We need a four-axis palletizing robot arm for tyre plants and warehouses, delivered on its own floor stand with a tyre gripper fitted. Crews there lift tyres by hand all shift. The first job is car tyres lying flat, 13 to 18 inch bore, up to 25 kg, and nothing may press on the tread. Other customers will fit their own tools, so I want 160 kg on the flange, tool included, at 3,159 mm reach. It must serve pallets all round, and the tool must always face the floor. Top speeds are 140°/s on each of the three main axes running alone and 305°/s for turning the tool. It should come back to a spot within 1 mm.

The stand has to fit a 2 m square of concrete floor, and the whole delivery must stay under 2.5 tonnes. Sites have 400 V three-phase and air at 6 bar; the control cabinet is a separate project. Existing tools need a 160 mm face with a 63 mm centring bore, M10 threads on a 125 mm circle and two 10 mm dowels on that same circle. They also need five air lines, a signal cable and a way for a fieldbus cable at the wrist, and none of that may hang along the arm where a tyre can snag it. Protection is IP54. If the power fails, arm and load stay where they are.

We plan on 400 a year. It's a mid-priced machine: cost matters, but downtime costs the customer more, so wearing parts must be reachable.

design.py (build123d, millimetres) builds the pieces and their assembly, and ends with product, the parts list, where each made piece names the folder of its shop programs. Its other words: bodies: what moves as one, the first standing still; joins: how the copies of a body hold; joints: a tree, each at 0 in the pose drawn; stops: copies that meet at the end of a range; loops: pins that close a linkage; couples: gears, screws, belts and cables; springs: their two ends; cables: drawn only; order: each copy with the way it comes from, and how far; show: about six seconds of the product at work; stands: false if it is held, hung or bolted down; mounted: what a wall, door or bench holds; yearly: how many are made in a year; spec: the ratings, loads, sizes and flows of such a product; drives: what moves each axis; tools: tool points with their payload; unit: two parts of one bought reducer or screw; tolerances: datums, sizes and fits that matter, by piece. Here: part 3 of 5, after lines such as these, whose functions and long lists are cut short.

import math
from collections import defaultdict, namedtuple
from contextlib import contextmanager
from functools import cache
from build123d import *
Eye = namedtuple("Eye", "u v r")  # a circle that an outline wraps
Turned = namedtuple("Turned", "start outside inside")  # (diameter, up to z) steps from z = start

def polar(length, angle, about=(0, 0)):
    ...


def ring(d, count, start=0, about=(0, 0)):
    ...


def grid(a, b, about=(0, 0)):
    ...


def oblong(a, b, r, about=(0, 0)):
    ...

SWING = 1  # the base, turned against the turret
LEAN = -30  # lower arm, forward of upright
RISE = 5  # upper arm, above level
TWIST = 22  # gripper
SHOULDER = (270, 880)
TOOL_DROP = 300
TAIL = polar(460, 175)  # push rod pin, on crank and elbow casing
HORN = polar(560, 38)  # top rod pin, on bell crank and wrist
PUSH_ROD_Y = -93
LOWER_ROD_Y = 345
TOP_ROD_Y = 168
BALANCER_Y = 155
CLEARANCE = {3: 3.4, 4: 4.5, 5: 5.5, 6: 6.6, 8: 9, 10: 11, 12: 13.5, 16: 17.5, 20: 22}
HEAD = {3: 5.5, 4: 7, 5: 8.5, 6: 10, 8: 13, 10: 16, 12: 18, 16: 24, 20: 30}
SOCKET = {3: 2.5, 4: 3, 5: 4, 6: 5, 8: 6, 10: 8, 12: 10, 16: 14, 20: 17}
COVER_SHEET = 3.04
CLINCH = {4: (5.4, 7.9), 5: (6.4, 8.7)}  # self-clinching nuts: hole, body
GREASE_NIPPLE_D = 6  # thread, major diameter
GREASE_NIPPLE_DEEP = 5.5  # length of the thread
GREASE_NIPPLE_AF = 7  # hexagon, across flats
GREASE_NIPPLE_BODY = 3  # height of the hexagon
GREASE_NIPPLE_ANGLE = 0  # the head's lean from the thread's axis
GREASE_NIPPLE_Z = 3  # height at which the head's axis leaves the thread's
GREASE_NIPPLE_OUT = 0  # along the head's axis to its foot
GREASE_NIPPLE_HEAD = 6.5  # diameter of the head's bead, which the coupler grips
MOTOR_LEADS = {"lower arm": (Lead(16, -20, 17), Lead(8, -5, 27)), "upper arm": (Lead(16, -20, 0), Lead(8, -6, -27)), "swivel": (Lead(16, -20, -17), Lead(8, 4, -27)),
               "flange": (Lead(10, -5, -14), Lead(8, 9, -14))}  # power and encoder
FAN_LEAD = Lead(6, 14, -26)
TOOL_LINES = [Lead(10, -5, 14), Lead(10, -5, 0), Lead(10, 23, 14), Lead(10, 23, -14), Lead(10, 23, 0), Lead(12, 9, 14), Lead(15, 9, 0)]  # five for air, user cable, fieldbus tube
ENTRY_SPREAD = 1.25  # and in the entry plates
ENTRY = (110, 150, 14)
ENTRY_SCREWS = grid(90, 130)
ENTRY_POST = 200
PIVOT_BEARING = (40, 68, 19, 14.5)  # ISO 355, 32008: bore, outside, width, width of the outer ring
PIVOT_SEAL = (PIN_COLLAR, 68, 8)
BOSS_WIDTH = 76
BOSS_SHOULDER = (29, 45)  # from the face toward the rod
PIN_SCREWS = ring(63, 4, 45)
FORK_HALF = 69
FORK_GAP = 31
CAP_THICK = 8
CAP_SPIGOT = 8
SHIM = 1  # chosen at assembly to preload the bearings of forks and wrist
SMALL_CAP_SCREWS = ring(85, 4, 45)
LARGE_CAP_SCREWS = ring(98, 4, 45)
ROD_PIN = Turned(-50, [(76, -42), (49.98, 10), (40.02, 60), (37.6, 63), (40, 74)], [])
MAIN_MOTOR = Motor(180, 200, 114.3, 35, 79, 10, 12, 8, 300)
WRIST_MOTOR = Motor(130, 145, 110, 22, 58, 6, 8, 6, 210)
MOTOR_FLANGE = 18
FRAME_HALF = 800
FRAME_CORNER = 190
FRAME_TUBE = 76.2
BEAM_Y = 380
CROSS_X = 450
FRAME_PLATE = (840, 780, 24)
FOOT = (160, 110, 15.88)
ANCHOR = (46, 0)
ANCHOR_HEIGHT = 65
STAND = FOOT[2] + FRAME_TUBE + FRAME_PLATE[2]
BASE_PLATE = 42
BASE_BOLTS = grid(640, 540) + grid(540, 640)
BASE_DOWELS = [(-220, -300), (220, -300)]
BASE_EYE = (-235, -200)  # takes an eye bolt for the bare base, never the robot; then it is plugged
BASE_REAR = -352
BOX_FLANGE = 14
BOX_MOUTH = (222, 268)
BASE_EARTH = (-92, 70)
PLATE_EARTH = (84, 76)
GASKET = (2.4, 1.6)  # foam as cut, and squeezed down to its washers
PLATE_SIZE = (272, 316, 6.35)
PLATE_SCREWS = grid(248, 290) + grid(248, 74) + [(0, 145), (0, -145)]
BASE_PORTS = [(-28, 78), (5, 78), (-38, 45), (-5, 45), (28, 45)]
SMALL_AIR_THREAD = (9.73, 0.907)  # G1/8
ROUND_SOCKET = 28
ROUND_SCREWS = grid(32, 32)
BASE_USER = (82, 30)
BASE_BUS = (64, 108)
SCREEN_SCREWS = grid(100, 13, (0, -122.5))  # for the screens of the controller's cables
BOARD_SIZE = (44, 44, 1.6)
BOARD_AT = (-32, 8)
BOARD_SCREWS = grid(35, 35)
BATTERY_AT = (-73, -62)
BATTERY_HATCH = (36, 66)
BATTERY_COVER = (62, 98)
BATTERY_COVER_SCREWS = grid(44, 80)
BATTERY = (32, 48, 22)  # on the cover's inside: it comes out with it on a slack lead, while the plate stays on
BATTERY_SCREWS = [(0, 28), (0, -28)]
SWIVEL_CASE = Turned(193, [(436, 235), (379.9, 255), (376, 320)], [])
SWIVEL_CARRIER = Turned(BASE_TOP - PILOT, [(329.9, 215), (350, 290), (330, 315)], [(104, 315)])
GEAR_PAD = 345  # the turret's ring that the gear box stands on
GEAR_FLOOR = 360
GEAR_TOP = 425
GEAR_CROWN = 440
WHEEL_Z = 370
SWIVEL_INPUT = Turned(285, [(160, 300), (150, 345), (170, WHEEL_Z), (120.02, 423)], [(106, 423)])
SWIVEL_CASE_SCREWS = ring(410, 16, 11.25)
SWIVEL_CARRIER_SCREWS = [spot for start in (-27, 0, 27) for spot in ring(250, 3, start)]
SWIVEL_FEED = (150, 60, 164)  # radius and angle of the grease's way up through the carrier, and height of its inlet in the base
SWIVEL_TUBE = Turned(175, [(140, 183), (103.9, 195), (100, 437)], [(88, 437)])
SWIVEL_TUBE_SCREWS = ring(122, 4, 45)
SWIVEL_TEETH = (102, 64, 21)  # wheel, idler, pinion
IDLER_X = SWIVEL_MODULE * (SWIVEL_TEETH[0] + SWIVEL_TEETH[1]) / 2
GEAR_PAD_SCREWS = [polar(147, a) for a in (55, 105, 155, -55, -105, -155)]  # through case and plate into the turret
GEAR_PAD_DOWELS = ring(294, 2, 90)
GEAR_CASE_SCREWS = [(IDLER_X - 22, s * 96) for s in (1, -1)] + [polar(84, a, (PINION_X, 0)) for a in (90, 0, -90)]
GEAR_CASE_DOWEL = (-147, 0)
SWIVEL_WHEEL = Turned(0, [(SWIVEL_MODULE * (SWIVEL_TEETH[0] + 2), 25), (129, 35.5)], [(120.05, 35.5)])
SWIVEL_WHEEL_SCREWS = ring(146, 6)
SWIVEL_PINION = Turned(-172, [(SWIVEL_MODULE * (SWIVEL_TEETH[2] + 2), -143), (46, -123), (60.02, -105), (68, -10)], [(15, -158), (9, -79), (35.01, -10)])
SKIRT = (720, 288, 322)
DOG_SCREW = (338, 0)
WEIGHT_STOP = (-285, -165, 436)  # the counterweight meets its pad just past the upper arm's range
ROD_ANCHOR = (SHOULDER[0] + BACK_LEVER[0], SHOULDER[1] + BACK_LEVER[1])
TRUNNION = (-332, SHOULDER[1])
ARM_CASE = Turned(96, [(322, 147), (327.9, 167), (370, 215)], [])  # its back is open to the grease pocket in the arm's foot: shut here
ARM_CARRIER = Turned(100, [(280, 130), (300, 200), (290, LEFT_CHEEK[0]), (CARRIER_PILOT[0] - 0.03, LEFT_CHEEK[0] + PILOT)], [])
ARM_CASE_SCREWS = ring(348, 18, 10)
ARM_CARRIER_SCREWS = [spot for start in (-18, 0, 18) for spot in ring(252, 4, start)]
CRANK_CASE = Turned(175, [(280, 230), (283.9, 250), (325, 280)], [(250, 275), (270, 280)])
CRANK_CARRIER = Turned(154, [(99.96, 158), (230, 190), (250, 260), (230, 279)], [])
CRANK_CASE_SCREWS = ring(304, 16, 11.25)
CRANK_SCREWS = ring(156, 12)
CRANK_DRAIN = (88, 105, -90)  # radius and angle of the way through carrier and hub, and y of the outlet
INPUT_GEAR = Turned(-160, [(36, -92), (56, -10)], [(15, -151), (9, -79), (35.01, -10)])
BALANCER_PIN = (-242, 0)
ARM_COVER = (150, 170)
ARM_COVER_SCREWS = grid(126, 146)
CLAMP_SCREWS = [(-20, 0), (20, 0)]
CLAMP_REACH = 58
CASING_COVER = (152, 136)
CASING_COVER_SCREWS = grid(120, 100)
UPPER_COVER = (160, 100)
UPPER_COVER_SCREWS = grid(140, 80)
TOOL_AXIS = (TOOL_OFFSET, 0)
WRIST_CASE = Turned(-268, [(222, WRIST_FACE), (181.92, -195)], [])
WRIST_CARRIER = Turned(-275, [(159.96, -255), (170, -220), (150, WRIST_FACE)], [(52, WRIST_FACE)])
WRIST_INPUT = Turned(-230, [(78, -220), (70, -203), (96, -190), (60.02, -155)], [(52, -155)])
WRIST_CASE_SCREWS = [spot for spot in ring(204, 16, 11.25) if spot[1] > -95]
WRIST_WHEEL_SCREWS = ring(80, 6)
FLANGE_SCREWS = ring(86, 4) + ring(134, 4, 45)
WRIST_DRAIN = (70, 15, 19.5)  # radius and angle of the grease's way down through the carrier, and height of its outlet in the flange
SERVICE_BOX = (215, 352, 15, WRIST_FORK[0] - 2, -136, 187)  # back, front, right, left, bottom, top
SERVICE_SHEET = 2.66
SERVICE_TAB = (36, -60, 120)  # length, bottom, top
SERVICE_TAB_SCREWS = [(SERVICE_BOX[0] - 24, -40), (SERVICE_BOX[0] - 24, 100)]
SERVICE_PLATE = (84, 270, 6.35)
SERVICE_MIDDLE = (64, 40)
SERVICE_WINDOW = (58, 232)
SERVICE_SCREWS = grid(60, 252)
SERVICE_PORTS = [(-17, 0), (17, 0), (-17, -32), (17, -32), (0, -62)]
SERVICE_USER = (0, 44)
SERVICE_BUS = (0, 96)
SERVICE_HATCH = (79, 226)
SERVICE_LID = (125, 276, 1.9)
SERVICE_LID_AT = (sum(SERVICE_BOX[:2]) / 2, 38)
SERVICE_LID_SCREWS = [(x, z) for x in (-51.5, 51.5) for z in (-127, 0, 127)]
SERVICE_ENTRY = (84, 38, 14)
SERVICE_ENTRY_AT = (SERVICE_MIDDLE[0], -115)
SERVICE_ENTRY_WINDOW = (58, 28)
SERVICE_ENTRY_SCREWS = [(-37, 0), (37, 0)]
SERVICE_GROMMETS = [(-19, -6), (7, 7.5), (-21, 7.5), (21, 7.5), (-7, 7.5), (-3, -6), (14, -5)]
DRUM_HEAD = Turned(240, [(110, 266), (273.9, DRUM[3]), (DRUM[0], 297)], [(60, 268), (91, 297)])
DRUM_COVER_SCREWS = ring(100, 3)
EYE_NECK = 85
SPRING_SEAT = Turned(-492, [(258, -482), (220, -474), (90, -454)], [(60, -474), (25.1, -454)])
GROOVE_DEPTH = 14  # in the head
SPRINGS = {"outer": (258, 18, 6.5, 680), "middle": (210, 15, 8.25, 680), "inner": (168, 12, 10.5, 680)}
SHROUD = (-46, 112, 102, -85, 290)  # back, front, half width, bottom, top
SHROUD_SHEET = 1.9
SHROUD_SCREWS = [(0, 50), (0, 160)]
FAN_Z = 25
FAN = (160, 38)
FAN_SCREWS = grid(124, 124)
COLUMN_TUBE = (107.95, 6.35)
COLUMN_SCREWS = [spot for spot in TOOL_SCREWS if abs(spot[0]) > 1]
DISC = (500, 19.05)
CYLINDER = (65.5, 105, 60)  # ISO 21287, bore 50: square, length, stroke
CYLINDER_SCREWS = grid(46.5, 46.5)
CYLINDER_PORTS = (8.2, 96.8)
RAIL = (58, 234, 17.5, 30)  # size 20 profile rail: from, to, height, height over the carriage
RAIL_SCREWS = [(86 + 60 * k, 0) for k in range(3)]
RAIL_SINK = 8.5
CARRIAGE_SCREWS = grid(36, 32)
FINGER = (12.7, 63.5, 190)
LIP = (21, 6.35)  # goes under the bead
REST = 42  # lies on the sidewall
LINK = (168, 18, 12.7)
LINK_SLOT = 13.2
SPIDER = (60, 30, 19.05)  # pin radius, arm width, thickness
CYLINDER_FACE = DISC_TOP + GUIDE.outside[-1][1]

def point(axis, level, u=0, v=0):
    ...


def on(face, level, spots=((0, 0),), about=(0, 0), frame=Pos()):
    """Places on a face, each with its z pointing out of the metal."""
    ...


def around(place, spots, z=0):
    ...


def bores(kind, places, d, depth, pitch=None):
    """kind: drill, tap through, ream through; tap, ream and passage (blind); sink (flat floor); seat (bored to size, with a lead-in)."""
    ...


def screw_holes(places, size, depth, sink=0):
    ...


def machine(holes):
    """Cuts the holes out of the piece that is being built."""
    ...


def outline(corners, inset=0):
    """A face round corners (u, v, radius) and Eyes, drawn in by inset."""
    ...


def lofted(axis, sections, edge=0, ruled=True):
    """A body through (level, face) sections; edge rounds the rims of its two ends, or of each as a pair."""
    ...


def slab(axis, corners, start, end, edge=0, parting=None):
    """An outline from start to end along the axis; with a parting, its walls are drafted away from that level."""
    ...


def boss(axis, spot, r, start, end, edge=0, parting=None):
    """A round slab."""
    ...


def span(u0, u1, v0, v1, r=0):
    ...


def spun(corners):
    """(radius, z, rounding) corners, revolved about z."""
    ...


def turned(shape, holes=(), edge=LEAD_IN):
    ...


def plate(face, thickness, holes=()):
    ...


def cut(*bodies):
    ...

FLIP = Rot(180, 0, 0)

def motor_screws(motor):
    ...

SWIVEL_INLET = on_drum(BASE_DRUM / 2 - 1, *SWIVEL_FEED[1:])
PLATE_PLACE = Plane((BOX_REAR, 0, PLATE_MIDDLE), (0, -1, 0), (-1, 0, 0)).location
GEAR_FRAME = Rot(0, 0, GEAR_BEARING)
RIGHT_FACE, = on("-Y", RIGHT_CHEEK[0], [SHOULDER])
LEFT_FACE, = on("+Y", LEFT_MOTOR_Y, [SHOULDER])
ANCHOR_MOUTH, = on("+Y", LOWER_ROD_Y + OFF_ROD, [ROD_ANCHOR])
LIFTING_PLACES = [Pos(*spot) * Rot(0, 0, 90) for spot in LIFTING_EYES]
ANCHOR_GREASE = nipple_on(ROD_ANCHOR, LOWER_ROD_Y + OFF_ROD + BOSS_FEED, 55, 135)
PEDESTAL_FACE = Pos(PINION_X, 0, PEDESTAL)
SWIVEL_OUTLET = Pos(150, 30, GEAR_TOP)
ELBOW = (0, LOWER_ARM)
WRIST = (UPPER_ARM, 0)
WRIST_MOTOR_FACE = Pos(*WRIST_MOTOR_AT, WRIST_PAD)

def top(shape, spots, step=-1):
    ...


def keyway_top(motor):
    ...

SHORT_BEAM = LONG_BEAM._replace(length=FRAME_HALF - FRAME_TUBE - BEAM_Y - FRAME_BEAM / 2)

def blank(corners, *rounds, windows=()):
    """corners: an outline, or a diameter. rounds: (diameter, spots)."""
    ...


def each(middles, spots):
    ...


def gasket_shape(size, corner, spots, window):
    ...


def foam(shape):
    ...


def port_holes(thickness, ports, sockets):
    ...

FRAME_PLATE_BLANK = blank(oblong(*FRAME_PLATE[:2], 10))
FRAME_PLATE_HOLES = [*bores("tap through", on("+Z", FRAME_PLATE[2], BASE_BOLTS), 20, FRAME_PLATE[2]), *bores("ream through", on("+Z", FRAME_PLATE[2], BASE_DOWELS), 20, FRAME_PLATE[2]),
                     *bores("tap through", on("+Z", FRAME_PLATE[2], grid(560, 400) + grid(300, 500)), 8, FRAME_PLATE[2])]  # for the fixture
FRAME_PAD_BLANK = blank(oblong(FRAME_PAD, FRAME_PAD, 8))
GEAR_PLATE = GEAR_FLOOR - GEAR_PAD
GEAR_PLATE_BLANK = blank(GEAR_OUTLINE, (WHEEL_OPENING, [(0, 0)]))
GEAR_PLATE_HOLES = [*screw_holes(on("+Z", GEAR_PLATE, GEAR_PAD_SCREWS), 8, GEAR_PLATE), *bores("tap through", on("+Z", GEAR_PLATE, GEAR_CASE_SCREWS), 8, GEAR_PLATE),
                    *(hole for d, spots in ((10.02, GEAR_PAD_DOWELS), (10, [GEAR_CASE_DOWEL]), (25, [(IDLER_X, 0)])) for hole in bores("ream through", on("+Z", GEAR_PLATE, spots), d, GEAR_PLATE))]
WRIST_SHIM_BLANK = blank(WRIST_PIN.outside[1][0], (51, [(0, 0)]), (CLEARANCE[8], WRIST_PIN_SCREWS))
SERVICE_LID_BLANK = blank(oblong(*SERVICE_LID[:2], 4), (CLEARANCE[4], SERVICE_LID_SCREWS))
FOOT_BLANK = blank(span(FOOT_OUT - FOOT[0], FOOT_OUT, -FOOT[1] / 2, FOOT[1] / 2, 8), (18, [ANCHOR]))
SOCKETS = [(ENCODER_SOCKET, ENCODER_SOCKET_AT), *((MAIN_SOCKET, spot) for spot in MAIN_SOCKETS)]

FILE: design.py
SOCKET_SCREWS = [screw for socket, spot in SOCKETS for screw in each([spot], socket.screws)]
CONNECTOR_BLANK = blank(oblong(*PLATE_SIZE[:2], 8), (CLEARANCE[6], PLATE_SCREWS), (ROUND_SOCKET + 1, [BASE_USER, BASE_BUS]),
                        windows=[oblong(*BATTERY_HATCH, 4, BATTERY_AT), *(oblong(socket.window[0] + 1, socket.window[1] + 1, 3, spot) for socket, spot in SOCKETS)])
CONNECTOR_HOLES = [*port_holes(PLATE_SIZE[2], BASE_PORTS, [BASE_USER, BASE_BUS]),
                   *bores("tap through", on("+Z", PLATE_SIZE[2], SOCKET_SCREWS + SCREEN_SCREWS + each([BATTERY_AT], BATTERY_COVER_SCREWS)), 4, PLATE_SIZE[2]),
                   *bores("tap through", on("+Z", PLATE_SIZE[2], BOARD_SCREWS, BOARD_AT), 3, PLATE_SIZE[2]),
                   *bores("tap through", on("+Z", PLATE_SIZE[2], [PLATE_EARTH]), 6, PLATE_SIZE[2])]
BOX_GASKET = gasket_shape(PLATE_SIZE, 8, PLATE_SCREWS, BOX_MOUTH)
BATTERY_GASKET = gasket_shape(BATTERY_COVER, 6, BATTERY_COVER_SCREWS, BATTERY_HATCH)
SERVICE_GASKET = gasket_shape(SERVICE_PLATE, 6, SERVICE_SCREWS, SERVICE_WINDOW)
LID_GASKET = gasket_shape(SERVICE_LID, 4, SERVICE_LID_SCREWS, SERVICE_HATCH)
BATTERY_COVER_BLANK = blank(oblong(*BATTERY_COVER, 6), (CLEARANCE[4], BATTERY_COVER_SCREWS))

BATTERY_COVER_HOLES = bores("tap through", on("+Z", COVER_SHEET, BATTERY_SCREWS), 3, COVER_SHEET)
SERVICE_BLANK = blank(oblong(*SERVICE_PLATE[:2], 6), (CLEARANCE[5], SERVICE_SCREWS), (ROUND_SOCKET + 1, [SERVICE_USER, SERVICE_BUS]))
SERVICE_HOLES = port_holes(SERVICE_PLATE[2], SERVICE_PORTS, [SERVICE_USER, SERVICE_BUS])
ARM_COVER_BLANK = blank(oblong(*ARM_COVER, 12), (CLEARANCE[6], ARM_COVER_SCREWS + CLAMP_SCREWS))
CASING_COVER_BLANK = blank(oblong(*CASING_COVER, 31), (CLEARANCE[6], CASING_COVER_SCREWS))
UPPER_COVER_BLANK = blank(oblong(*UPPER_COVER, 10), (CLEARANCE[6], UPPER_COVER_SCREWS + [spot[::-1] for spot in CLAMP_SCREWS]))
DRUM_COVER_BLANK = blank([Eye(*spot, 14) for spot in DRUM_COVER_SCREWS], (CLEARANCE[6], DRUM_COVER_SCREWS))
FINGER_TURNS = [Rot(0, 0, 90 * k) for k in range(4)]
DISC_BLANK = blank(DISC[0], (44.2, [(0, 0)]))
DISC_HOLES = [*screw_holes(on("+Z", DISC[1], COLUMN_SCREWS), 12, DISC[1]), *screw_holes(on("+Z", DISC[1], CYLINDER_SCREWS), 8, DISC[1]),
              *bores("tap", [p for turn in FINGER_TURNS for p in on("-Z", 0, RAIL_SCREWS, frame=turn)], 5, 10)]
LIP_BLANK, REST_BLANK = (blank([(0, -FINGER[1] / 2, 0), (reach, 8 - FINGER[1] / 2, 12), (reach, FINGER[1] / 2 - 8, 12), (0, FINGER[1] / 2, 0)]) for reach in (LIP[0], REST))
LINK_BLANK = blank([Eye(0, 0, LINK[1] / 2), Eye(LINK[0], 0, LINK[1] / 2)])
LINK_HOLES = bores("ream through", on("+Z", LINK[2], [(0, 0), (LINK[0], 0)]), 8.03, LINK[2])
SPIDER_ARM = [(SPIDER[1] / 2, -SPIDER[1] / 2, 10), (SPIDER[0] + 11, -SPIDER[1] / 2, 2), (SPIDER[0] + 11, -LINK_SLOT / 2, 1), (SPIDER[0] - 14, -LINK_SLOT / 2, 1),
              (SPIDER[0] - 14, LINK_SLOT / 2, 1), (SPIDER[0] + 11, LINK_SLOT / 2, 1), (SPIDER[0] + 11, SPIDER[1] / 2, 2)]
SPIDER_BLANK = blank([(*tuple((turn * Pos(u, v)).position)[:2], r) for turn in FINGER_TURNS for u, v, r in SPIDER_ARM])
SPIDER_HOLES = [*bores("ream through", on("+Z", SPIDER[2]), 14, SPIDER[2]),
                *bores("ream through", [p for turn in FINGER_TURNS for p in on("-Y", -SPIDER[1] / 2, [(SPIDER[0], SPIDER[2] / 2)], frame=turn)], 8, SPIDER[1])]


def make_frame_plate():
    return plate(FRAME_PLATE_BLANK, FRAME_PLATE[2], FRAME_PLATE_HOLES)


def make_frame_foot():
    return plate(FOOT_BLANK, FOOT[2])


def make_frame_pad():
    return plate(FRAME_PAD_BLANK, FOOT[2])


def make_gear_plate():
    return plate(GEAR_PLATE_BLANK, GEAR_PLATE, GEAR_PLATE_HOLES)


def make_wrist_shim():
    return plate(WRIST_SHIM_BLANK, SHIM)


def make_service_lid():
    return plate(SERVICE_LID_BLANK, SERVICE_LID[2])


def make_connector_plate():
    return plate(CONNECTOR_BLANK, PLATE_SIZE[2], CONNECTOR_HOLES)


def make_box_gasket():
    return foam(BOX_GASKET)


def make_battery_cover():
    return plate(BATTERY_COVER_BLANK, COVER_SHEET, BATTERY_COVER_HOLES)


def make_battery_gasket():
    return foam(BATTERY_GASKET)


def make_service_gasket():
    return foam(SERVICE_GASKET)


def make_lid_gasket():
    return foam(LID_GASKET)


def make_service_plate():
    return plate(SERVICE_BLANK, SERVICE_PLATE[2], SERVICE_HOLES)


def make_lower_arm_cover():
    return plate(ARM_COVER_BLANK, COVER_SHEET)


def make_casing_cover():
    return plate(CASING_COVER_BLANK, COVER_SHEET)


def make_upper_arm_cover():
    return plate(UPPER_COVER_BLANK, COVER_SHEET)


def make_drum_cover():
    return plate(DRUM_COVER_BLANK, COVER_SHEET)


def make_gripper_disc():
    return plate(DISC_BLANK, DISC[1], DISC_HOLES)


def make_finger_lip():
    return plate(LIP_BLANK, LIP[1])


def make_finger_rest():
    return plate(REST_BLANK, LIP[1])


def make_finger_link():
    return plate(LINK_BLANK, LINK[2], LINK_HOLES)


def make_spider():
    return plate(SPIDER_BLANK, SPIDER[2], SPIDER_HOLES)


BEND_R = 3
SHROUD_NOTCH = (46, 180)  # half width, from this height up
FAN_OPENING = 146
FAN_FACE, = on("+X", SHROUD[1], [(0, FAN_Z)])
SHROUD_HOLES = bores("drill", around(FAN_FACE, FAN_SCREWS), CLINCH[4][0], SHROUD_SHEET)


def make_fan_shroud():
    (back, front, half, bottom, high), t = SHROUD, SHROUD_SHEET
    with BuildPart() as shroud:
        side = [(front, half + t, BEND_R + t), (back, half + t, 0), (back, half, 0), (front - t, half, BEND_R)]
        add(slab("Z", side + [(x, -y, r) for x, y, r in side[::-1]], bottom, high))
        cut(slab("X", span(-SHROUD_NOTCH[0], SHROUD_NOTCH[0], SHROUD_NOTCH[1], high + 20, 8), front - 5, front + 5))
        machine([*bores("drill", [FAN_FACE], FAN_OPENING, t), *screw_holes(on("+Y", half + t, SHROUD_SCREWS), 6, 2 * (half + t)), *SHROUD_HOLES])
    return shroud.part


SERVICE_FACE, SERVICE_ENTRY_FACE = (Plane((SERVICE_BOX[0], *spot), (0, -1, 0), (-1, 0, 0)).location for spot in (SERVICE_MIDDLE, SERVICE_ENTRY_AT))
SERVICE_LID_FACE, = on("-Y", SERVICE_BOX[2], [SERVICE_LID_AT])
SERVICE_NUTS = [(5, around(SERVICE_FACE, SERVICE_SCREWS)), (4, around(SERVICE_ENTRY_FACE, SERVICE_ENTRY_SCREWS)), (4, around(SERVICE_LID_FACE, SERVICE_LID_SCREWS))]
SERVICE_BOX_HOLES = [hole for size, places in SERVICE_NUTS for hole in bores("drill", places, CLINCH[size][0], SERVICE_SHEET)]


def make_service_box():
    (back, front, right, left, bottom, high), t, r = SERVICE_BOX, SERVICE_SHEET, BEND_R
    with BuildPart() as box:
        add(slab("Z", [(back, left, 0), (back, right, r + t), (front, right, r + t), (front, left, 0),
                       (front - t, left, 0), (front - t, right + t, r), (back + t, right + t, r), (back + t, left, 0)], bottom, high))
        add(slab("X", [(0, bottom + t, 0), (left - t, bottom + t, r), (left - t, high - t, r), (0, high - t, 0)], back - 1, front + 1), mode=Mode.INTERSECT)  # to lie in the back's folds
        for size, spot in ((SERVICE_WINDOW, SERVICE_MIDDLE), (SERVICE_ENTRY_WINDOW, SERVICE_ENTRY_AT)):
            cut(slab("X", oblong(*size, 4, spot), back - 1, back + t + 1))
        cut(slab("Y", oblong(*SERVICE_HATCH, 4, SERVICE_LID_AT), right - 1, right + t + 1))
        machine(SERVICE_BOX_HOLES)
    return box.part


def make_service_back():
    (back, front, right, left, bottom, high), t, r = SERVICE_BOX, SERVICE_SHEET, BEND_R
    length, low, up = SERVICE_TAB
    with BuildPart() as sheet:
        add(slab("X", [(right, bottom, 0), (left, bottom, r + t), (left, high, r + t), (right, high, 0),
                       (right, high - t, 0), (left - t, high - t, r), (left - t, bottom + t, r), (right, bottom + t, 0)], back, front))
        fillet(sheet.edges().filter_by(Axis.Z).group_by(Axis.Y)[0], r + t)  # roof and floor follow the box's folds
        add(slab("Y", [(back, low, 0), (back, up, 0), (back - length, up, 6), (back - length, low, 6)], left - t, left))
        machine(screw_holes(on("+Y", left, SERVICE_TAB_SCREWS), 6, t))
    return sheet.part


def make_backup_board():
    return plate(blank(oblong(*BOARD_SIZE[:2], 0), (3.2, BOARD_SCREWS)), BOARD_SIZE[2])


BALANCER_END = polar(BALANCER_PIN[0], -LEAN, SHOULDER)
BALANCER_SPAN = math.dist(TRUNNION, BALANCER_END)
SPRING_START = BALANCER_SPAN - EYE_NECK + SPRING_SEAT.outside[0][1]
SPRING_FITTED = DRUM_HEAD.outside[0][1] + GROOVE_DEPTH - SPRING_START


def sleeve(bore, outside, length):
    return turned(Turned(0, [(outside, length)], [(bore, length)]), edge=0)


def spring(outside, wire, *_):
    return sleeve(outside - 2 * wire, outside, SPRING_FITTED)


def make_outer_spring():
    return spring(*SPRINGS["outer"])


def make_middle_spring():
    return spring(*SPRINGS["middle"])


def make_inner_spring():
    return spring(*SPRINGS["inner"])


# Bought pieces

def hexagon(flats):
    return [(*spot, 0) for spot in ring(flats / math.cos(math.radians(30)), 6)]


def cap_screw(d, length):
    with BuildPart() as screw:
        add(turned(Turned(-length, [(d, 0), (HEAD[d], d)], []), edge=d / 16))
        cut(slab("Z", hexagon(SOCKET[d]), 0.45 * d, d))
    return screw.part


def button_screw():
    with BuildPart() as screw:
        add(spun([(0, -12, 0), (3, -12, 0), (3, 0, 0), (5.25, 0, 0), (5.25, 0.5, 0), (3.6, 3.3, 1.5), (0, 3.3, 0)]))
        cut(slab("Z", hexagon(4), 1.3, 3.3))
    return screw.part


def set_screw(d, length, socket_depth):
    with BuildPart() as screw:
        add(turned(Turned(-length, [(d, 0)], []), edge=0.6))
        cut(slab("Z", hexagon(d / 2), -socket_depth, 0))
    return screw.part


def nut(d, flats, height):
    return plate(blank(hexagon(flats), (d, [(0, 0)])), height)


def nylon_nut(d, flats, height):
    with BuildPart() as part:
        add(nut(d, flats, height))
        add(spun([(d / 2, height, 0), (0.47 * flats, height, 0), (0.4 * flats, 4 * height / 3, 0), (d / 2, 4 * height / 3, 0)]))
    return part.part


def clinch_nut(d):
    return turned(Turned(-0.9, list(zip(CLINCH[d], (0, 2))), [(d, 2)]), edge=0)


def shoulder_screw(length):
    with BuildPart() as screw:
        add(turned(Turned(-11, [(6, 0), (7.98, length), (13, length + 5.5)], []), edge=0.4))
        cut(slab("Z", hexagon(4), length + 2.2, length + 5.5))
    return screw.part


def lock_nut(d, outside, height):
    return plate(blank(outside, (d, [(0, 0)]), windows=[oblong(6, 6, 0, spot) for spot in ring(outside, 4)]), height)


def dowel(d, length):
    return turned(Turned(0, [(d, length)], []), edge=d / 10)


def diamond_pin(shank, head, land, waist):
    """Shank and head are each one diameter long."""
    d = round(shank)
    relief = slab("Z", [(land / 2, d / 2, 0), (waist / 2, 0, 0), (land / 2, -d / 2, 0), (d, -d / 2, 0), (d, d / 2, 0)], d, 2 * d)
    with BuildPart() as pin:
        add(turned(Turned(0, [(shank, d), (head, 2 * d)], []), edge=d / 10))
        with PolarLocations(0, 2):
            cut(relief)
    return pin.part


def fitting(thread, deep, flats, height, above, below=(), bore=0):
    """A small threaded part with a hexagon on z = 0; above and below are its further (diameter, z) steps."""
    steps = [(d, -deep) for d, _ in below] + [(thread, 0), (flats - 1, height), *above]
    with BuildPart() as part:
        add(turned(Turned(below[0][1] if below else -deep, steps, []), edge=0.5))
        add(slab("Z", hexagon(flats), 0, height))
        if bore:
            machine(bores("drill", on("+Z", steps[-1][1]), bore, 80))
    return part.part


def make_grease_nipple_nipple():
    lean = math.radians(GREASE_NIPPLE_ANGLE)
    along = (math.sin(lean), 0, math.cos(lean))
    with BuildPart() as nipple:
        Cylinder(GREASE_NIPPLE_D / 2, GREASE_NIPPLE_DEEP, align=(Align.CENTER, Align.CENTER, Align.MAX))
        chamfer(nipple.edges().group_by(Axis.Z)[0], 0.6)
        with BuildSketch():
            RegularPolygon(GREASE_NIPPLE_AF / 2, 6, major_radius=False, rotation=30)  # a flat faces +x
        extrude(amount=GREASE_NIPPLE_BODY)
        with BuildSketch(Plane(origin=(0, 0, GREASE_NIPPLE_Z), x_dir=(along[2], 0, -along[0]), z_dir=(0, -1, 0))):  # half the head
            f = GREASE_NIPPLE_OUT
            Polygon((0, 0), (3, 0), (3, f), (2.45, f + 1.4), (2.45, f + 2.8), (GREASE_NIPPLE_HEAD / 2, f + 3.8), (GREASE_NIPPLE_HEAD / 2, f + 4.9), (1.6, f + 7.5), (0, f + 7.5), align=None)
        revolve(axis=Axis((0, 0, GREASE_NIPPLE_Z), along))
        with Locations(Plane(origin=(0, 0, GREASE_NIPPLE_Z), x_dir=(along[2], 0, -along[0]), z_dir=along).offset(GREASE_NIPPLE_OUT + 7.5)):
            Cylinder(1, 1, mode=Mode.SUBTRACT)
            with Locations((0, 0, -0.9)):
                Sphere(0.9)  # the ball that closes it
        with Locations((0, 0, -GREASE_NIPPLE_DEEP)):
            Cylinder(1.25, GREASE_NIPPLE_DEEP + GREASE_NIPPLE_Z, align=(Align.CENTER, Align.CENTER, Align.MIN), mode=Mode.SUBTRACT)
    return nipple.part


def standoff(d, stud, flats, length, deep):
    with BuildPart() as part:
        add(fitting(d, stud, flats, length, []))
        machine(bores("drill", on("+Z", length), d, deep))
    return part.part


def stop_pad():
    return turned(Turned(-20, [(8, 0), (40, 20)], []), edge=2)


def raceway(size, z):
    return size[1] / 2 - (size[1] - size[0]) / 5 + z / 4


def taper_outer(size):
    _, outside, _, width = size
    return spun([(raceway(size, 0), 0, 0), (outside / 2, 0, 1), (outside / 2, width, 0), (raceway(size, width), width, 0)])


def taper_inner(size):
    bore, outside, width, cup = size
    rib = (bore + outside) / 4
    return spun([(bore / 2, 0, 0), (bore / 2 + 3, 0, 0), (raceway(size, 1) - 0.04, 1, 0), (raceway(size, cup) - 0.04, cup, 0), (rib, cup + 1, 0), (rib, width, 0), (bore / 2, width, 1)])


def ball_ring(size, outer):
    """One ring of a sealed ball bearing; the inner one carries the row of balls as a bead."""
    bore, outside, width = size
    split, bead, rim = bore / 2 + (outside - bore) / 6 + 0.05 * outer, (outside - bore) / 5, (outside if outer else bore) / 2
    return spun([(rim, 0, 0.6), (split, 0, 0), (split, width / 4, 0), (split + bead, width / 2, width / 8), (split, 3 * width / 4, 0), (split, width, 0), (rim, width, 0.6)])


def lip_seal(shaft, outside, width):
    r, h = shaft / 2, (outside - shaft) / 2
    case = [(r + a * h, b * width, 0) for a, b in ((0.93, 0), (1, 0.1), (1, 0.9), (0.93, 1), (0.72, 1), (0.72, 0.28))]
    return spun(case + [(r + a * width, b * width, 0) for a, b in ((0.3, 0.28), (0.36, 0.88), (0.23, 0.95), (0, 0.72), (0.22, 0))])


def ring_groove(case, step):
    """Diameter and level of the O-ring on a reducer's spigot."""
    ends = [case.start] + [z for _, z in case.outside]
    return case.outside[step][0], (ends[step] + ends[step + 1]) / 2


def o_ring(d, z):
    with BuildPart() as seal:
        with Locations((0, 0, z)):
            Torus(d / 2 - 0.9, 1.5)
    return seal.part


def room_for(shape):
    """The room in which a reducer's inner part turns."""
    steps = shape.outside
    ups = [0.05 if k == len(steps) - 1 or d > steps[k + 1][0] else -0.05 for k, (d, _) in enumerate(steps)]
    return turned(Turned(shape.start - 0.05, [(d + 0.2, z + up) for (d, z), up in zip(steps, ups)], []), edge=0)


def reducer_part(shape, holes, inner=None, spigot=None, steady=0):
    """steady: the level up to which a closed case carries a post under the input gear."""
    with BuildPart() as part:
        add(turned(shape, holes))
        if inner:
            cut(room_for(inner))
        if spigot is not None:
            d, z = ring_groove(shape, spigot)
            cut(Pos(0, 0, z - 2) * sleeve(d - 4.8, d + 1, 4), boss("Z", (0, 0), min(d for d, _ in inner.outside[1:]) / 2 - 1, inner.start, shape.outside[-1][1]))
        if steady:
            add(boss("Z", (0, 0), 17, shape.start, steady))
    return part.part


def input_room(shape, depth, through):
    return bores("drill", top(shape, [(0, 0)]), 60, depth) + bores("drill", top(shape, [(0, 0)]), 37, through)


SWIVEL_CASE_HOLES = screw_holes(on("-Z", SWIVEL_CASE.start, SWIVEL_CASE_SCREWS), 12, 42, sink=13)
SWIVEL_CARRIER_HOLES = [*bores("tap", on("-Z", SWIVEL_CARRIER.start, SWIVEL_CARRIER_SCREWS), 16, 28), *bores("tap", on("-Z", SWIVEL_CARRIER.start, SWIVEL_TUBE_SCREWS), 6, 14),
                        *bores("drill", top(SWIVEL_CARRIER, ring(2 * SWIVEL_FEED[0], 3, SWIVEL_FEED[1])), 8, 132)]
SWIVEL_INPUT_HOLES = bores("tap", top(SWIVEL_INPUT, SWIVEL_WHEEL_SCREWS, 2), 8, 16)
ARM_CASE_HOLES = screw_holes(top(ARM_CASE, ARM_CASE_SCREWS), 12, 48, sink=21)
ARM_CARRIER_HOLES = [*bores("tap", top(ARM_CARRIER, ARM_CARRIER_SCREWS, 2), 16, 28), *input_room(ARM_CARRIER, 10, 128), *bores("drill", top(ARM_CARRIER, ring(270, 2, 45), 2), 8, 60)]
CRANK_CASE_HOLES = screw_holes(top(CRANK_CASE, CRANK_CASE_SCREWS), 12, 30)
CRANK_CARRIER_HOLES = [*screw_holes(top(CRANK_CARRIER, CRANK_SCREWS), 16, 121, sink=17), *input_room(CRANK_CARRIER, 50, 118),
                       *bores("drill", top(CRANK_CARRIER, ring(2 * CRANK_DRAIN[0], 3, CRANK_DRAIN[1])), 8, 121)]  # the grease's ways through the gear set
WRIST_CASE_HOLES = screw_holes(on("-Z", WRIST_CASE.start, WRIST_CASE_SCREWS), 8, 63)
WRIST_CARRIER_HOLES = bores("tap", on("-Z", WRIST_CARRIER.start, FLANGE_SCREWS), 10, 19) + bores("drill", top(WRIST_CARRIER, ring(2 * WRIST_DRAIN[0], 4, WRIST_DRAIN[1])), 5, 70)
WRIST_INPUT_HOLES = bores("tap through", top(WRIST_INPUT, WRIST_WHEEL_SCREWS, 2), 6, 13)


def input_gear():
    with BuildPart() as pinion:
        add(turned(INPUT_GEAR))
        cut(slab("Z", span(0, keyway_top(MAIN_MOTOR), -MAIN_MOTOR.key / 2, MAIN_MOTOR.key / 2), 14 - MAIN_MOTOR.reach, -10))
    return pinion.part


def motor_levels(motor):
    """Where the winding ends, and where the brake ends."""
    return round(0.62 * motor.length), round(0.88 * motor.length)


def motor_sockets(motor):
    """Power and brake socket, and encoder socket, on the motor's +x side."""
    winding, brake = motor_levels(motor)
    return on("+X", motor.square / 2 + 14, [(0, (winding + brake) / 2)])[0], on("+X", 46, [(0, (brake + motor.length) / 2)])[0]


def shroud_threads(motor):
    return bores("tap", on("+Y", motor.square / 2, SHROUD_SCREWS) + on("-Y", -motor.square / 2, SHROUD_SCREWS), 6, 12) if motor is MAIN_MOTOR else []


def motor_stator(motor):
    a, (winding, _) = motor.square, motor_levels(motor)
    with BuildPart() as stator:
        with BuildSketch():
            RectangleRounded(a, a, a / 9)
        extrude(amount=MOTOR_FLANGE)
        with BuildSketch(Plane.XY.offset(MOTOR_FLANGE)):
            Rectangle(a, a)
            with Locations(*grid(a, a)):
                RectangleRounded(0.42 * a, 0.42 * a, a / 10, mode=Mode.SUBTRACT)  # way for the screws
            with PolarLocations(a / 2, 4), Locations((0, a / 6), (0, -a / 6)):
                Rectangle(6, a / 14, mode=Mode.SUBTRACT)
        extrude(amount=winding - MOTOR_FLANGE)
        add(turned(Turned(-4, [(motor.spigot, 2)], [])))
        cut(room_for(rotor_shape(motor)))
        machine(screw_holes(on("+Z", MOTOR_FLANGE, motor_screws(motor)), motor.screw, MOTOR_FLANGE) + shroud_threads(motor))
    return stator.part


def rotor_shape(motor):
    """Shaft, magnets, brake disc and encoder hub."""
    winding, brake = motor_levels(motor)
    return Turned(-motor.reach, [(motor.shaft, 30), (round(0.52 * motor.square), winding - 24), (motor.shaft, winding + 18), (round(0.66 * motor.square), winding + 26),
                                 (motor.shaft - 6, brake - 4), (10, brake + 14)], [])


def motor_rotor(motor):
    with BuildPart() as rotor:
        add(turned(rotor_shape(motor), shaft_thread(motor)))
        add(slab("X", [Eye(0, 22 - motor.reach, motor.key / 2 - 0.01), Eye(0, -16, motor.key / 2 - 0.01)], 0.35 * motor.shaft, keyway_top(motor) - 0.3))
    return rotor.part


def shaft_thread(motor):
    return bores("tap", on("-Z", -motor.reach), motor.thread, 3 * motor.thread)


def socket_thread(motor, k):
    return bores("tap through", [motor_sockets(motor)[k]], (28, 16)[k], 8, 1.5)


def motor_brake(motor):
    a, (winding, brake) = motor.square, motor_levels(motor)
    with BuildPart() as part:
        add(slab("Z", oblong(a - 6, a - 6, 0.46 * a), winding, brake, edge=(2, 8)))
        add(slab("X", span(-0.2 * a, 0.2 * a, winding + 5, brake - 9, 6), 0.3 * a, a / 2 + 14, edge=(0, 3)))
        cut(room_for(rotor_shape(motor)))
        machine(socket_thread(motor, 0))
    return part.part


def motor_encoder(motor):
    with BuildPart() as part:
        add(slab("Z", [Eye(0, 0, 44), (46, -24, 6), (46, 24, 6)], motor_levels(motor)[1], motor.length, edge=(0, 3)))
        cut(room_for(rotor_shape(motor)))
        machine(socket_thread(motor, 1))
    return part.part


PLUG_TURN = {MAIN_MOTOR: (82, 52), WRIST_MOTOR: (30, 52)}  # out from the socket, then back toward the flange


def power_plug(motor):
    out, back = PLUG_TURN[motor]
    with BuildPart() as plug:
        with BuildLine(Plane.YZ):
            FilletPolyline((0, 4), (0, out), (-back, out), radius=20)
        with BuildSketch(Plane.XY.offset(4)):
            Circle(16)
        sweep()
        add(turned(Turned(-7, [(28, 0), (40, out - 21)], [])))
    return plug.part


def encoder_plug():
    return turned(Turned(-7, [(16, 0), (22, 16), (17, 34)], []))


def hooded_socket(size):
    length = size.window[1]
    with BuildPart() as socket:
        add(slab("Z", oblong(*size.window, 3), -18, 0))
        add(slab("Z", oblong(44, length + 32, 5), 0, 5))
        add(slab("Z", oblong(40, length + 8, 6), 5, 28))
        add(lofted("Z", [(z, outline(oblong(44, long, 8))) for z, long in ((28, length + 12), (62, length + 12), (88, 56))], edge=(0, 4)))  # hood of the controller's cable
        add(Pos(0, 0, 88) * fitting(30, 2, 34, 8, [(31, 24)]))
        machine(screw_holes(on("+Z", 5, size.screws), 4, 5))
    return socket.part


def round_socket(cap):
    with BuildPart() as socket:
        add(slab("Z", oblong(41, 41, 4), 0, 3))
        add(turned(Turned(-18, [(ROUND_SOCKET, 6), (34, cap)], [])))
        machine(screw_holes(on("+Z", 3, ROUND_SCREWS), 3, 3))
    return socket.part


def battery_pack():
    with BuildPart() as pack:
        add(slab("Z", oblong(16, 64, 4), 0, 5))
        add(slab("Z", oblong(*BATTERY[:2], 6), 0, BATTERY[2], edge=(0, 4)))
        machine(screw_holes(on("+Z", 5, BATTERY_SCREWS), 3, 5))
    return pack.part


CLAMP_THREADS = bores("tap", on("-Z", 0, CLAMP_SCREWS), 6, 12)


def harness_clamp():
    with BuildPart() as clamp:
        add(slab("Y", [(-34, 0, 0), (34, 0, 0), (34, CLAMP_REACH + 34, 18), (-34, CLAMP_REACH + 34, 18)], -12, 12))
        cut(slab("Y", oblong(52, 52, 10, (0, CLAMP_REACH)), -12, 12))
        machine(CLAMP_THREADS)
    return clamp.part


def cable_entry_plate():
    leads = [*(lead for pair in MOTOR_LEADS.values() for lead in pair), FAN_LEAD, *TOOL_LINES]
    grommets = [(d + 0.2, [(ENTRY_SPREAD * row, ENTRY_SPREAD * column)]) for d, row, column in leads]
    return plate(blank(oblong(*ENTRY[:2], 8), (CLEARANCE[6], ENTRY_SCREWS), *grommets), ENTRY[2])


def service_entry_plate():
    grommets = [(line.d + 0.2, [spot]) for line, spot in zip(TOOL_LINES, SERVICE_GROMMETS)]
    return plate(blank(oblong(*SERVICE_ENTRY[:2], 4), (CLEARANCE[4], SERVICE_ENTRY_SCREWS), *grommets), SERVICE_ENTRY[2])


LUG_PALM = 1.7


def earth_lug():
    with BuildPart() as lug:
        add(slab("Z", [Eye(0, 0, 5), (11, -1.5, 0), (11, 1.5, 0)], 0, LUG_PALM))
        add(boss("X", (0, 2.8), 2.75, 10, 18))
        cut(boss("Z", (0, 0), 3.2, 0, LUG_PALM), boss("X", (0, 2.8), 1.9, 11, 18))
    return lug.part


def fan_frame():
    d, thick = FAN
    with BuildPart() as frame:
        with BuildSketch():
            Circle(d / 2)
            with Locations(*FAN_SCREWS):
                Circle(10)
                Circle(CLEARANCE[4] / 2, mode=Mode.SUBTRACT)
            Circle(d / 2 - 6, mode=Mode.SUBTRACT)
        extrude(amount=thick)
        with BuildSketch():
            Circle(28)
            Rectangle(d - 8, 6, rotation=45)
            Rectangle(d - 8, 6, rotation=-45)
        extrude(amount=4)
        add(turned(FAN_STATOR))
    return frame.part


FAN_STATOR = Turned(4, [(12, 10), (40, 26)], [])


def fan_rotor():
    with BuildPart() as rotor:
        add(boss("Z", (0, 0), 27, 5, 35, edge=(0, 3)))
        with PolarLocations(47, 5), Locations(Location((0, 0, 20), (30, 0, 0))):
            Box(46, 44, 1.5)
        cut(room_for(FAN_STATOR))
    return rotor.part


def fan_guard():
    with BuildPart() as guard:
        with BuildSketch():
            for r in range(78, 20, -8):
                Circle(r)
                Circle(r - 2.5, mode=Mode.SUBTRACT)
            Circle(18)
            for angle in (45, -45):
                Rectangle(172, 5, rotation=angle)
            with Locations(*FAN_SCREWS):
                Circle(6)
                Circle(CLEARANCE[4] / 2, mode=Mode.SUBTRACT)
        extrude(amount=2)
    return guard.part


CYLINDER_PORT_PLACES = on("+Y", CYLINDER[0] / 2, [(0, z) for z in CYLINDER_PORTS])
CYLINDER_HOLES = bores("tap", on("-Z", 0, CYLINDER_SCREWS), 8, 16) + bores("tap through", CYLINDER_PORT_PLACES, SMALL_AIR_THREAD[0], 7.5, SMALL_AIR_THREAD[1])
COLUMN_HOLES = bores("drill", on("+Y", COLUMN_TUBE[0] / 2, [(0, CYLINDER_FACE + z) for z in CYLINDER_PORTS]), 24, 12)
PISTON_THREAD = bores("tap", on("-Z", 0), 10, 16)
PISTON = Turned(0, [(16, 84), (49.9, 97)], [])


def cylinder_body():
    side, length, stroke = CYLINDER
    with BuildPart() as body:
        add(slab("Z", oblong(side, side, 6.5), 0, length))
        cut(boss("Z", (0, 0), 8.05, 0, 20), boss("Z", (0, 0), 25, 16, 29 + stroke))
        machine(CYLINDER_HOLES)
    return body.part


def rail_section(play):
    side = [(10 + play, -play, 0), (10 + play, 7.5, 0), (7.3 + play, 10.2, 0), (7.3 + play, 11.8, 0), (10 + play, 14.5, 0), (10 + play, RAIL[2] + play, 0)]
    return side + [(-y, z, r) for y, z, r in side[::-1]]


def rail():
    with BuildPart() as part:
        add(slab("X", rail_section(0), *RAIL[:2]))
        machine(screw_holes(on("+Z", RAIL[2], RAIL_SCREWS), 5, RAIL[2], sink=RAIL_SINK))
    return part.part


CARRIAGE_THREADS = bores("tap", on("+Z", RAIL[3], CARRIAGE_SCREWS), 5, 6)


def carriage():
    with BuildPart() as part:
        add(slab("Z", oblong(50.5, 44, 0), 4.6, RAIL[3]))
        add(slab("Z", oblong(77.5, 43, 2), 4.6, RAIL[3] - 1.2))
        cut(slab("X", rail_section(0.05), -40, 40))
        machine(CARRIAGE_THREADS)
    return part.part

# Where each link stands

def beside(spot, y=0):
    return Pos(spot[0], y, spot[1])


TURRET_AT = Pos(0, 0, STAND)
FLOOR_AT = Rot(0, 0, SWING)
BASE_AT = TURRET_AT * FLOOR_AT
GEARS_AT = TURRET_AT * GEAR_FRAME
SHOULDER_AT = TURRET_AT * beside(SHOULDER)
LOWER_AT = SHOULDER_AT * Rot(0, LEAN, 0)
CRANK_AT = SHOULDER_AT * Rot(0, -RISE, 0)
BELL_AT = Pos((LOWER_AT * beside(ELBOW)).position)
UPPER_AT = BELL_AT * Rot(0, -RISE, 0)
WRIST_AT = Pos((UPPER_AT * beside(WRIST)).position)
PUSH_ROD_AT = Pos((CRANK_AT * beside(TAIL, PUSH_ROD_Y)).position) * Rot(0, LEAN, 0)
LOWER_ROD_AT = TURRET_AT * beside(ROD_ANCHOR, LOWER_ROD_Y) * Rot(0, LEAN - 90, 0)
TOP_ROD_AT = BELL_AT * beside(HORN, TOP_ROD_Y) * Rot(0, -RISE, 0)
DRUM_AT = TURRET_AT * beside(TRUNNION, BALANCER_Y) * Rot(0, math.degrees(math.acos((BALANCER_END[1] - TRUNNION[1]) / BALANCER_SPAN)), 0)
BALANCER_EYE_AT = DRUM_AT * Pos(0, 0, BALANCER_SPAN)
SPRING_ROD_AT = BALANCER_EYE_AT * Pos(0, 0, -EYE_NECK)
LEFT_AT, RIGHT_AT = on("+Y", 0, frame=SHOULDER_AT) + on("-Y", 0, frame=SHOULDER_AT)
TOOL_AXIS_AT = WRIST_AT * Pos(*TOOL_AXIS)
TOOL_AT = TOOL_AXIS_AT * Rot(0, 0, TWIST)
GRIPPER_AT = TOOL_AT * Pos(0, 0, -TOOL_DROP)
CYLINDER_AT = GRIPPER_AT * Pos(0, 0, CYLINDER_FACE)
PLATE_AT = BASE_AT * PLATE_PLACE * Pos(0, 0, GASKET[1])
EARTHS_AT = [on("-X", BASE_REAR - BOX_FLANGE, [BASE_EARTH], frame=BASE_AT)[0] * Rot(0, 0, -90), PLATE_AT * Pos(*PLATE_EARTH) * FLIP * Rot(0, 0, 180)]
SERVICE_AT = WRIST_AT * SERVICE_FACE * Pos(0, 0, GASKET[1])
MOTORS_AT = {"swivel": GEARS_AT * PEDESTAL_FACE, "lower arm": TURRET_AT * LEFT_FACE * Rot(0, 0, 90), "upper arm": TURRET_AT * RIGHT_FACE * Rot(0, 0, -90),
             "flange": WRIST_AT * WRIST_MOTOR_FACE}
FAN_AT = MOTORS_AT["swivel"] * FAN_FACE
BALL_BEARINGS = {"Centre bearing": (120, 150, 16), "Pinion bearing": (60, 95, 18), "Idler bearing": (25, 47, 12), "Crank bearing": (200, 250, 24), "Wheel bearing": (60, 78, 10)}
UP = Pos()

# The order of assembly. Each call places copies, gives them to a body and writes their step.
# Screws, the balancer's rod and the pull rod go in with thread locker, and the joint faces of gear box, carriers, motors, adapter, tubes, caps,
# covers and connector box with liquid sealant; neither is listed as a join
# The harness is drawn in before its clamps, entry plates and covers are closed; it has no step of its own

PLACES, BODIES, JOINS, STEPS = defaultdict(list), defaultdict(list), [], [[]]


def copy(piece, body, place):
    PLACES[piece].append(place)
    BODIES[body].append(f"{piece}-{len(PLACES[piece])}")
    return BODIES[body][-1]


def axis_of(place, length=1):
    return [round(v, 6) for v in place.z_axis.direction * length]


def put(names, place=UP, travel=0, path=None, **more):
    """One step: the copies come along the place's z, from the side of travel's sign."""
    way = {"path": path} if path else {"from": axis_of(place, math.copysign(1, travel)), "travel": abs(travel)} if travel else {}
    STEPS[-1].append({"put": names, **way, **more})
    return names


def fit(piece, body, place, travel=0, path=None, **joins):
    name, = put([copy(piece, body, place)], place, travel, path)
    JOINS.extend([name, other, how] for how, others in joins.items() for other in ([others] if isinstance(others, str) else others))
    return name


def several(piece, body, places, travel):
    return put([copy(piece, body, place) for place in places], places[0], travel)


def screws(d, length, body, places):
    return several(f"Screw M{d}x{length}", body, places, length + 2)


@contextmanager
def bench(name, place=UP, travel=0, path=None):
    """What is built aside, and then put in as one."""
    STEPS.append([])
    yield
    steps = STEPS.pop()
    STEPS[-1].append({"group": name, "steps": steps})
    put(["@" + name], place, travel, path)


def bearing(kind, place, host, outer_body, inner_body, travel=45):
    """Pressed into its host, or onto it; without one it slides in."""
    outer, inner = put([copy(f"{kind} outer ring", outer_body, place), copy(f"{kind} inner ring", inner_body, place)], place, travel)
    if host:
        JOINS.append([outer if host in BODIES[outer_body] else inner, host, "press"])
    return inner


def cap(piece, spots, body, face):
    fit(piece, body, face, 14)
    screws(6, 20, body, around(face, spots, CAP_THICK))
    fit("Blanking screw", body, face * Pos(0, 0, CAP_THICK), 16)


def nipples(body, frame, places):
    for place in places:
        fit("Pivot nipple", body, frame * place, 18)


def outer_seal(piece, size, face, host, body):
    """Its lip looks out: it keeps dirt off, and lets spent grease by."""
    fit(piece, body, face * Pos(0, 0, -size[2]), size[2] + 4, press=host)


def grease_points(body, places):
    fit("Grease nipple", body, places[0], 10)
    fit("Grease plug", body, places[1], 10)


def pivot_bearings(mouth, host, body, pin_body):
    """Both cups, the near cone and the seal. Returns both cones: the far one stays out until the pin is in."""
    near, far_at = bearing("Pivot bearing", mouth * Pos(0, 0, BOSS_SHOULDER[0]) * FLIP, host, body, pin_body), mouth * Pos(0, 0, BOSS_SHOULDER[1])
    fit("Pivot bearing outer ring", body, far_at, 45, press=host)
    outer_seal("Pivot seal", PIVOT_SEAL, mouth * FLIP, host, body)
    return near, copy("Pivot bearing inner ring", pin_body, far_at)


def pivot_pin(mouth, rings, body, pin_body, slope, lid=("Small cap", SMALL_CAP_SCREWS)):
    """slope: how the eye that carries the pin is turned about y."""
    pin_at = Plane(mouth.position, point("Y", 0, *polar(1, -slope)), mouth.z_axis.direction).location
    fit("Rod pin", pin_body, pin_at, -120, press=rings)  # a tube through the open far cup backs the near cone
    screws(6, 20, pin_body, around(pin_at * FLIP, PIN_SCREWS, -ROD_PIN.start))
    put([rings[1]], mouth, 45)  # pressed on against the pin's head
    fit("Pivot nut", pin_body, mouth * Pos(0, 0, BOSS_SHOULDER[1] + PIVOT_BEARING[2]), 15)
    cap(*lid, body, mouth * Pos(0, 0, BOSS_WIDTH))


def fork_side(face, host, body, spacer=False):
    fit("Pivot seal", body, face * Pos(0, 0, FORK_GAP + 1 - FORK_HALF), 40, press=host)
    if spacer:
        fit("Fork spacer", "push rod", face * Pos(0, 0, -FORK_HALF), 45)
    bearing("Pivot bearing", face * Pos(0, 0, -CAP_SPIGOT) * FLIP, host, body, "push rod", -30)
    fit("Fork shim", body, face * Pos(0, 0, -CAP_SPIGOT), 10)
    cap("Large cap", LARGE_CAP_SCREWS, body, face)


def cover(piece, spots, body, face, clamp=None):
    if clamp:
        with bench(piece, face, 100):
            fit(piece, body, face)
            fit("Harness clamp", body, face * clamp * FLIP, 10)
            several("Button screw", body, around(face * clamp, CLAMP_SCREWS, COVER_SHEET), 14)
    else:
        fit(piece, body, face, 10)
    several("Button screw", body, around(face, spots, COVER_SHEET), 14)


def gasket(piece, spots, body, face):
    """Returns the place of the cover that squeezes it."""
    fit(piece, body, face, 5)
    several("Gasket washer", body, around(face, spots), 5)
    return face * Pos(0, 0, GASKET[1])


def cable_entry(body, face, path, over):
    """One grips the harness on the base, one on the turret. Between them 520 lie straight on the axis, and twist 345 degrees a metre at most."""
    fit("Cable entry", body, face * over, path=path)
    screws(6, 20, body, around(face, ENTRY_SCREWS, ENTRY[2]))


def earth(place, length):
    """On a spot that is left bare of paint."""
    fit("Earth lug", "base", place, 10)
    screws(6, length, "base", [place * Pos(0, 0, LUG_PALM)])


def clinch_nuts(size, body, host, places):
    JOINS.extend([name, host, "press"] for name in several(f"Clinch nut M{size}", body, places, 5))


def ports(body, place, air, user, bus):
    several("Air port", body, around(place, air), 25)
    for piece, spot in (("User connector", user), ("Fieldbus outlet", bus)):
        fit(piece, body, place * Pos(*spot), 22)
        screws(3, 8, body, around(place * Pos(*spot), ROUND_SCREWS, 3))


def fit_motor(axis, kind, motor, body, pinion, shape, screw, clock=0, steady=None):
    at, rotor = MOTORS_AT[axis], f"{axis} rotor"
    with bench(f"{axis} motor", at, 5 - shape.start):
        put([*(copy(f"{kind} {part}", body, at) for part in ("stator", "brake", "encoder")), copy(f"{kind} rotor", rotor, at * Rot(0, 0, clock))])
        with bench(f"{axis} pinion", at, -motor.reach):
            shaft = fit(pinion, rotor, at * Rot(0, 0, clock))
            if steady:
                bearing(steady, at * Pos(0, 0, shape.outside[1][1]), shaft, body, rotor, -70)
        screws(motor.thread, screw, rotor, [at * Pos(0, 0, shape.inside[0][1]) * FLIP])
    screws(motor.screw, {12: 40, 8: 35}[motor.screw], body, around(at, motor_screws(motor), MOTOR_FLANGE))


def fit_plugs(axis, motor, body, power):
    for piece, socket in zip((power, "Encoder plug"), motor_sockets(motor)):
        fit(piece, body, MOTORS_AT[axis] * socket, 12)


def weld_frame():
    """The plate and the four beams under it are welded and machined first; the rest is welded round them."""
    level = FLOOR_AT * Pos(0, 0, FOOT[2] + FRAME_TUBE / 2)
    edges = [Rot(0, 0, 45 * k) * Pos((FRAME_HALF - FRAME_CORNER / 2) * math.sqrt(2) if k % 2 else FRAME_HALF, 0) for k in range(8)]
    beams = [fit("Long beam", "base", level * Pos(0, BEAM_Y))]
    cross = [fit("Cross beam", "base", level * Pos(side * CROSS_X, 0) * Rot(0, 0, 90), 100, weld=beams) for side in (1, -1)]
    beams.append(fit("Long beam", "base", level * Pos(0, -BEAM_Y), 100, weld=cross))
    bed = fit("Frame plate", "base", BASE_AT * Pos(0, 0, -FRAME_PLATE[2]), 50, weld=beams + cross)
    inner = {0: beams, 4: beams}
    for side, beam, k in zip((1, -1), beams, (2, 6)):
        for at in (-CROSS_X, CROSS_X):
            fit("Frame pad", "base", FLOOR_AT * Pos(at, side * BEAM_Y), path=[[0, side * 120, 0]], weld=beam)
        middle = side * (FRAME_HALF - FRAME_TUBE - SHORT_BEAM.length / 2)
        inner[k] = [fit("Short beam", "base", level * Pos(at, middle) * Rot(0, 0, 90), 100, weld=beam) for at in (-CROSS_X, 0, CROSS_X)]
    rim = []
    for k, edge in enumerate(edges):
        rim.append(fit("Frame corner" if k % 2 else "Frame side", "base", level * edge * Pos(-FRAME_TUBE / 2, 0) * Rot(0, 0, -90), 100, weld=rim[-1:] + rim[:k == 7] + inner.get(k, [])))
    for edge, outer in zip(edges, rim):
        fit("Frame foot", "base", FLOOR_AT * edge, path=[axis_of(FLOOR_AT * edge * Rot(0, 90, 0), 100)], weld=outer)
    for piece, place in zip(("Base dowel", "Base diamond pin"), around(BASE_AT, BASE_DOWELS, -20)):
        fit(piece, "base", place, 25, press=bed)
    for piece, z in (("Floor anchor", 0), ("Anchor washer", FOOT[2]), ("Anchor nut", FOOT[2] + 3)):
        several(piece, "base", [FLOOR_AT * edge * Pos(*ANCHOR, z) for edge in edges], ANCHOR_HEIGHT)


def build_swivel():
    """Returns the inner rings that wait for the lower rod's pin."""
    idler_at = GEARS_AT * Pos(IDLER_X, 0, GEAR_FLOOR)
    with bench("swivel", UP, 100):
        turret = fit("Turret", "turret", TURRET_AT)
        anchor = pivot_bearings(TURRET_AT * ANCHOR_MOUTH, turret, "turret", "lower rod")
        screws(20, 65, "turret", on("-Z", SKIRT[1], [DOG_SCREW], frame=TURRET_AT))
        nipples("turret", TURRET_AT, [ANCHOR_GREASE])
        for piece, place in zip(("Dowel", "Diamond pin"), around(GEARS_AT, GEAR_PAD_DOWELS, GEAR_PAD - 10)):
            fit(piece, "turret", place * Rot(0, 0, 90), 20, press=turret)
        with bench("gear plate", path=[[0, 0, 100], [-75, 0, 0], [0, 0, 800]]):
            floor = fit("Gear plate", "turret", GEARS_AT * Pos(0, 0, GEAR_PAD))
            fit("Idler pin", "turret", idler_at, 30, press=floor)
            fit("Diamond pin", "turret", GEARS_AT * Pos(*GEAR_CASE_DOWEL, GEAR_FLOOR - 10), 20, press=floor)
        with bench("idler", UP, 60):
            idler = fit("Idler", "idler", idler_at * Pos(0, 0, 5) * Rot(0, 0, 180 / SWIVEL_TEETH[1]))
            bearing("Idler bearing", idler_at * Pos(0, 0, 5), idler, "idler", "turret", -20)
            bearing("Idler bearing", idler_at * Pos(0, 0, 31), idler, "idler", "turret", 20)
        fit("Idler spacer", "turret", idler_at * Pos(0, 0, 43), 20)
        with bench("gear case", path=[[0, 0, 95], [-75, 0, 0], [0, 0, 800]]):
            case = fit("Gear case", "turret", GEARS_AT)
            fit("Tube seal", "turret", GEARS_AT * Pos(0, 0, GEAR_CROWN - 1) * FLIP, -20, press=case)
        for piece, spots, sink in (("Screw M8x80", GEAR_PAD_SCREWS, 12), ("Screw M8x70", GEAR_CASE_SCREWS, 9)):
            put([copy(piece, "turret", place) for place in around(GEARS_AT, spots, GEAR_TOP - sink)], path=[[0, 0, 205], [-90, 0, 0], [0, 0, 700]])
        fit("Grease plug", "turret", GEARS_AT * SWIVEL_OUTLET, 10)
        with bench("swivel reducer", UP, -200):
            put([copy("Swivel reducer case", "turret", TURRET_AT), copy("Swivel reducer carrier", "base", BASE_AT), copy("Swivel reducer centre gear", "swivel input", GEARS_AT)])
            fit("Swivel O-ring", "turret", TURRET_AT, 180)
            fit("Swivel wheel", "swivel input", GEARS_AT * Pos(0, 0, WHEEL_Z), 60)
            screws(8, 30, "swivel input", around(GEARS_AT, SWIVEL_WHEEL_SCREWS, WHEEL_Z + 16))
            bearing("Centre bearing", GEARS_AT * Pos(0, 0, WHEEL_Z + SWIVEL_WHEEL.outside[-1][1]), "Swivel reducer centre gear-1", "turret", "swivel input", 20)
        screws(12, 50, "turret", on("-Z", SWIVEL_CASE.start + 13, SWIVEL_CASE_SCREWS, frame=TURRET_AT))
        fit("Swivel tube", "base", BASE_AT, -260)
        screws(6, 20, "base", on("-Z", SWIVEL_TUBE.start, SWIVEL_TUBE_SCREWS, frame=BASE_AT))
        fit("Base", "base", BASE_AT, -40)
        screws(16, 60, "base", on("-Z", 148, SWIVEL_CARRIER_SCREWS, frame=BASE_AT))
    several("Base washer", "base", around(BASE_AT, BASE_BOLTS, BASE_PLATE - 1), 10)
    screws(20, 65, "base", around(BASE_AT, BASE_BOLTS, BASE_PLATE + 2))
    fit("Thread plug", "base", BASE_AT * Pos(*BASE_EYE, BASE_PLATE), 22)
    several("Thread plug", "turret", [TURRET_AT * place for place in LIFTING_PLACES], 22)
    fit("Grease nipple", "base", BASE_AT * SWIVEL_INLET, 10)
    fit_motor("swivel", "Main motor", MAIN_MOTOR, "turret", "Swivel pinion", SWIVEL_PINION, 100, clock=180, steady="Pinion bearing")
    fit("Harness sleeve", "base", BASE_AT, 280, rests="Swivel tube-1")
    several("Entry post", "turret", around(TURRET_AT, ENTRY_SCREWS, GEAR_CROWN), 12)
    cable_entry("turret", TURRET_AT * Pos(0, 0, GEAR_CROWN + ENTRY_POST), [[0, 0, 170]], over=Pos(0, 0, ENTRY[2]) * Rot(0, 180, 0))
    fit("Stop pad", "turret", TURRET_AT * Pos(*WEIGHT_STOP), 25)
    return anchor
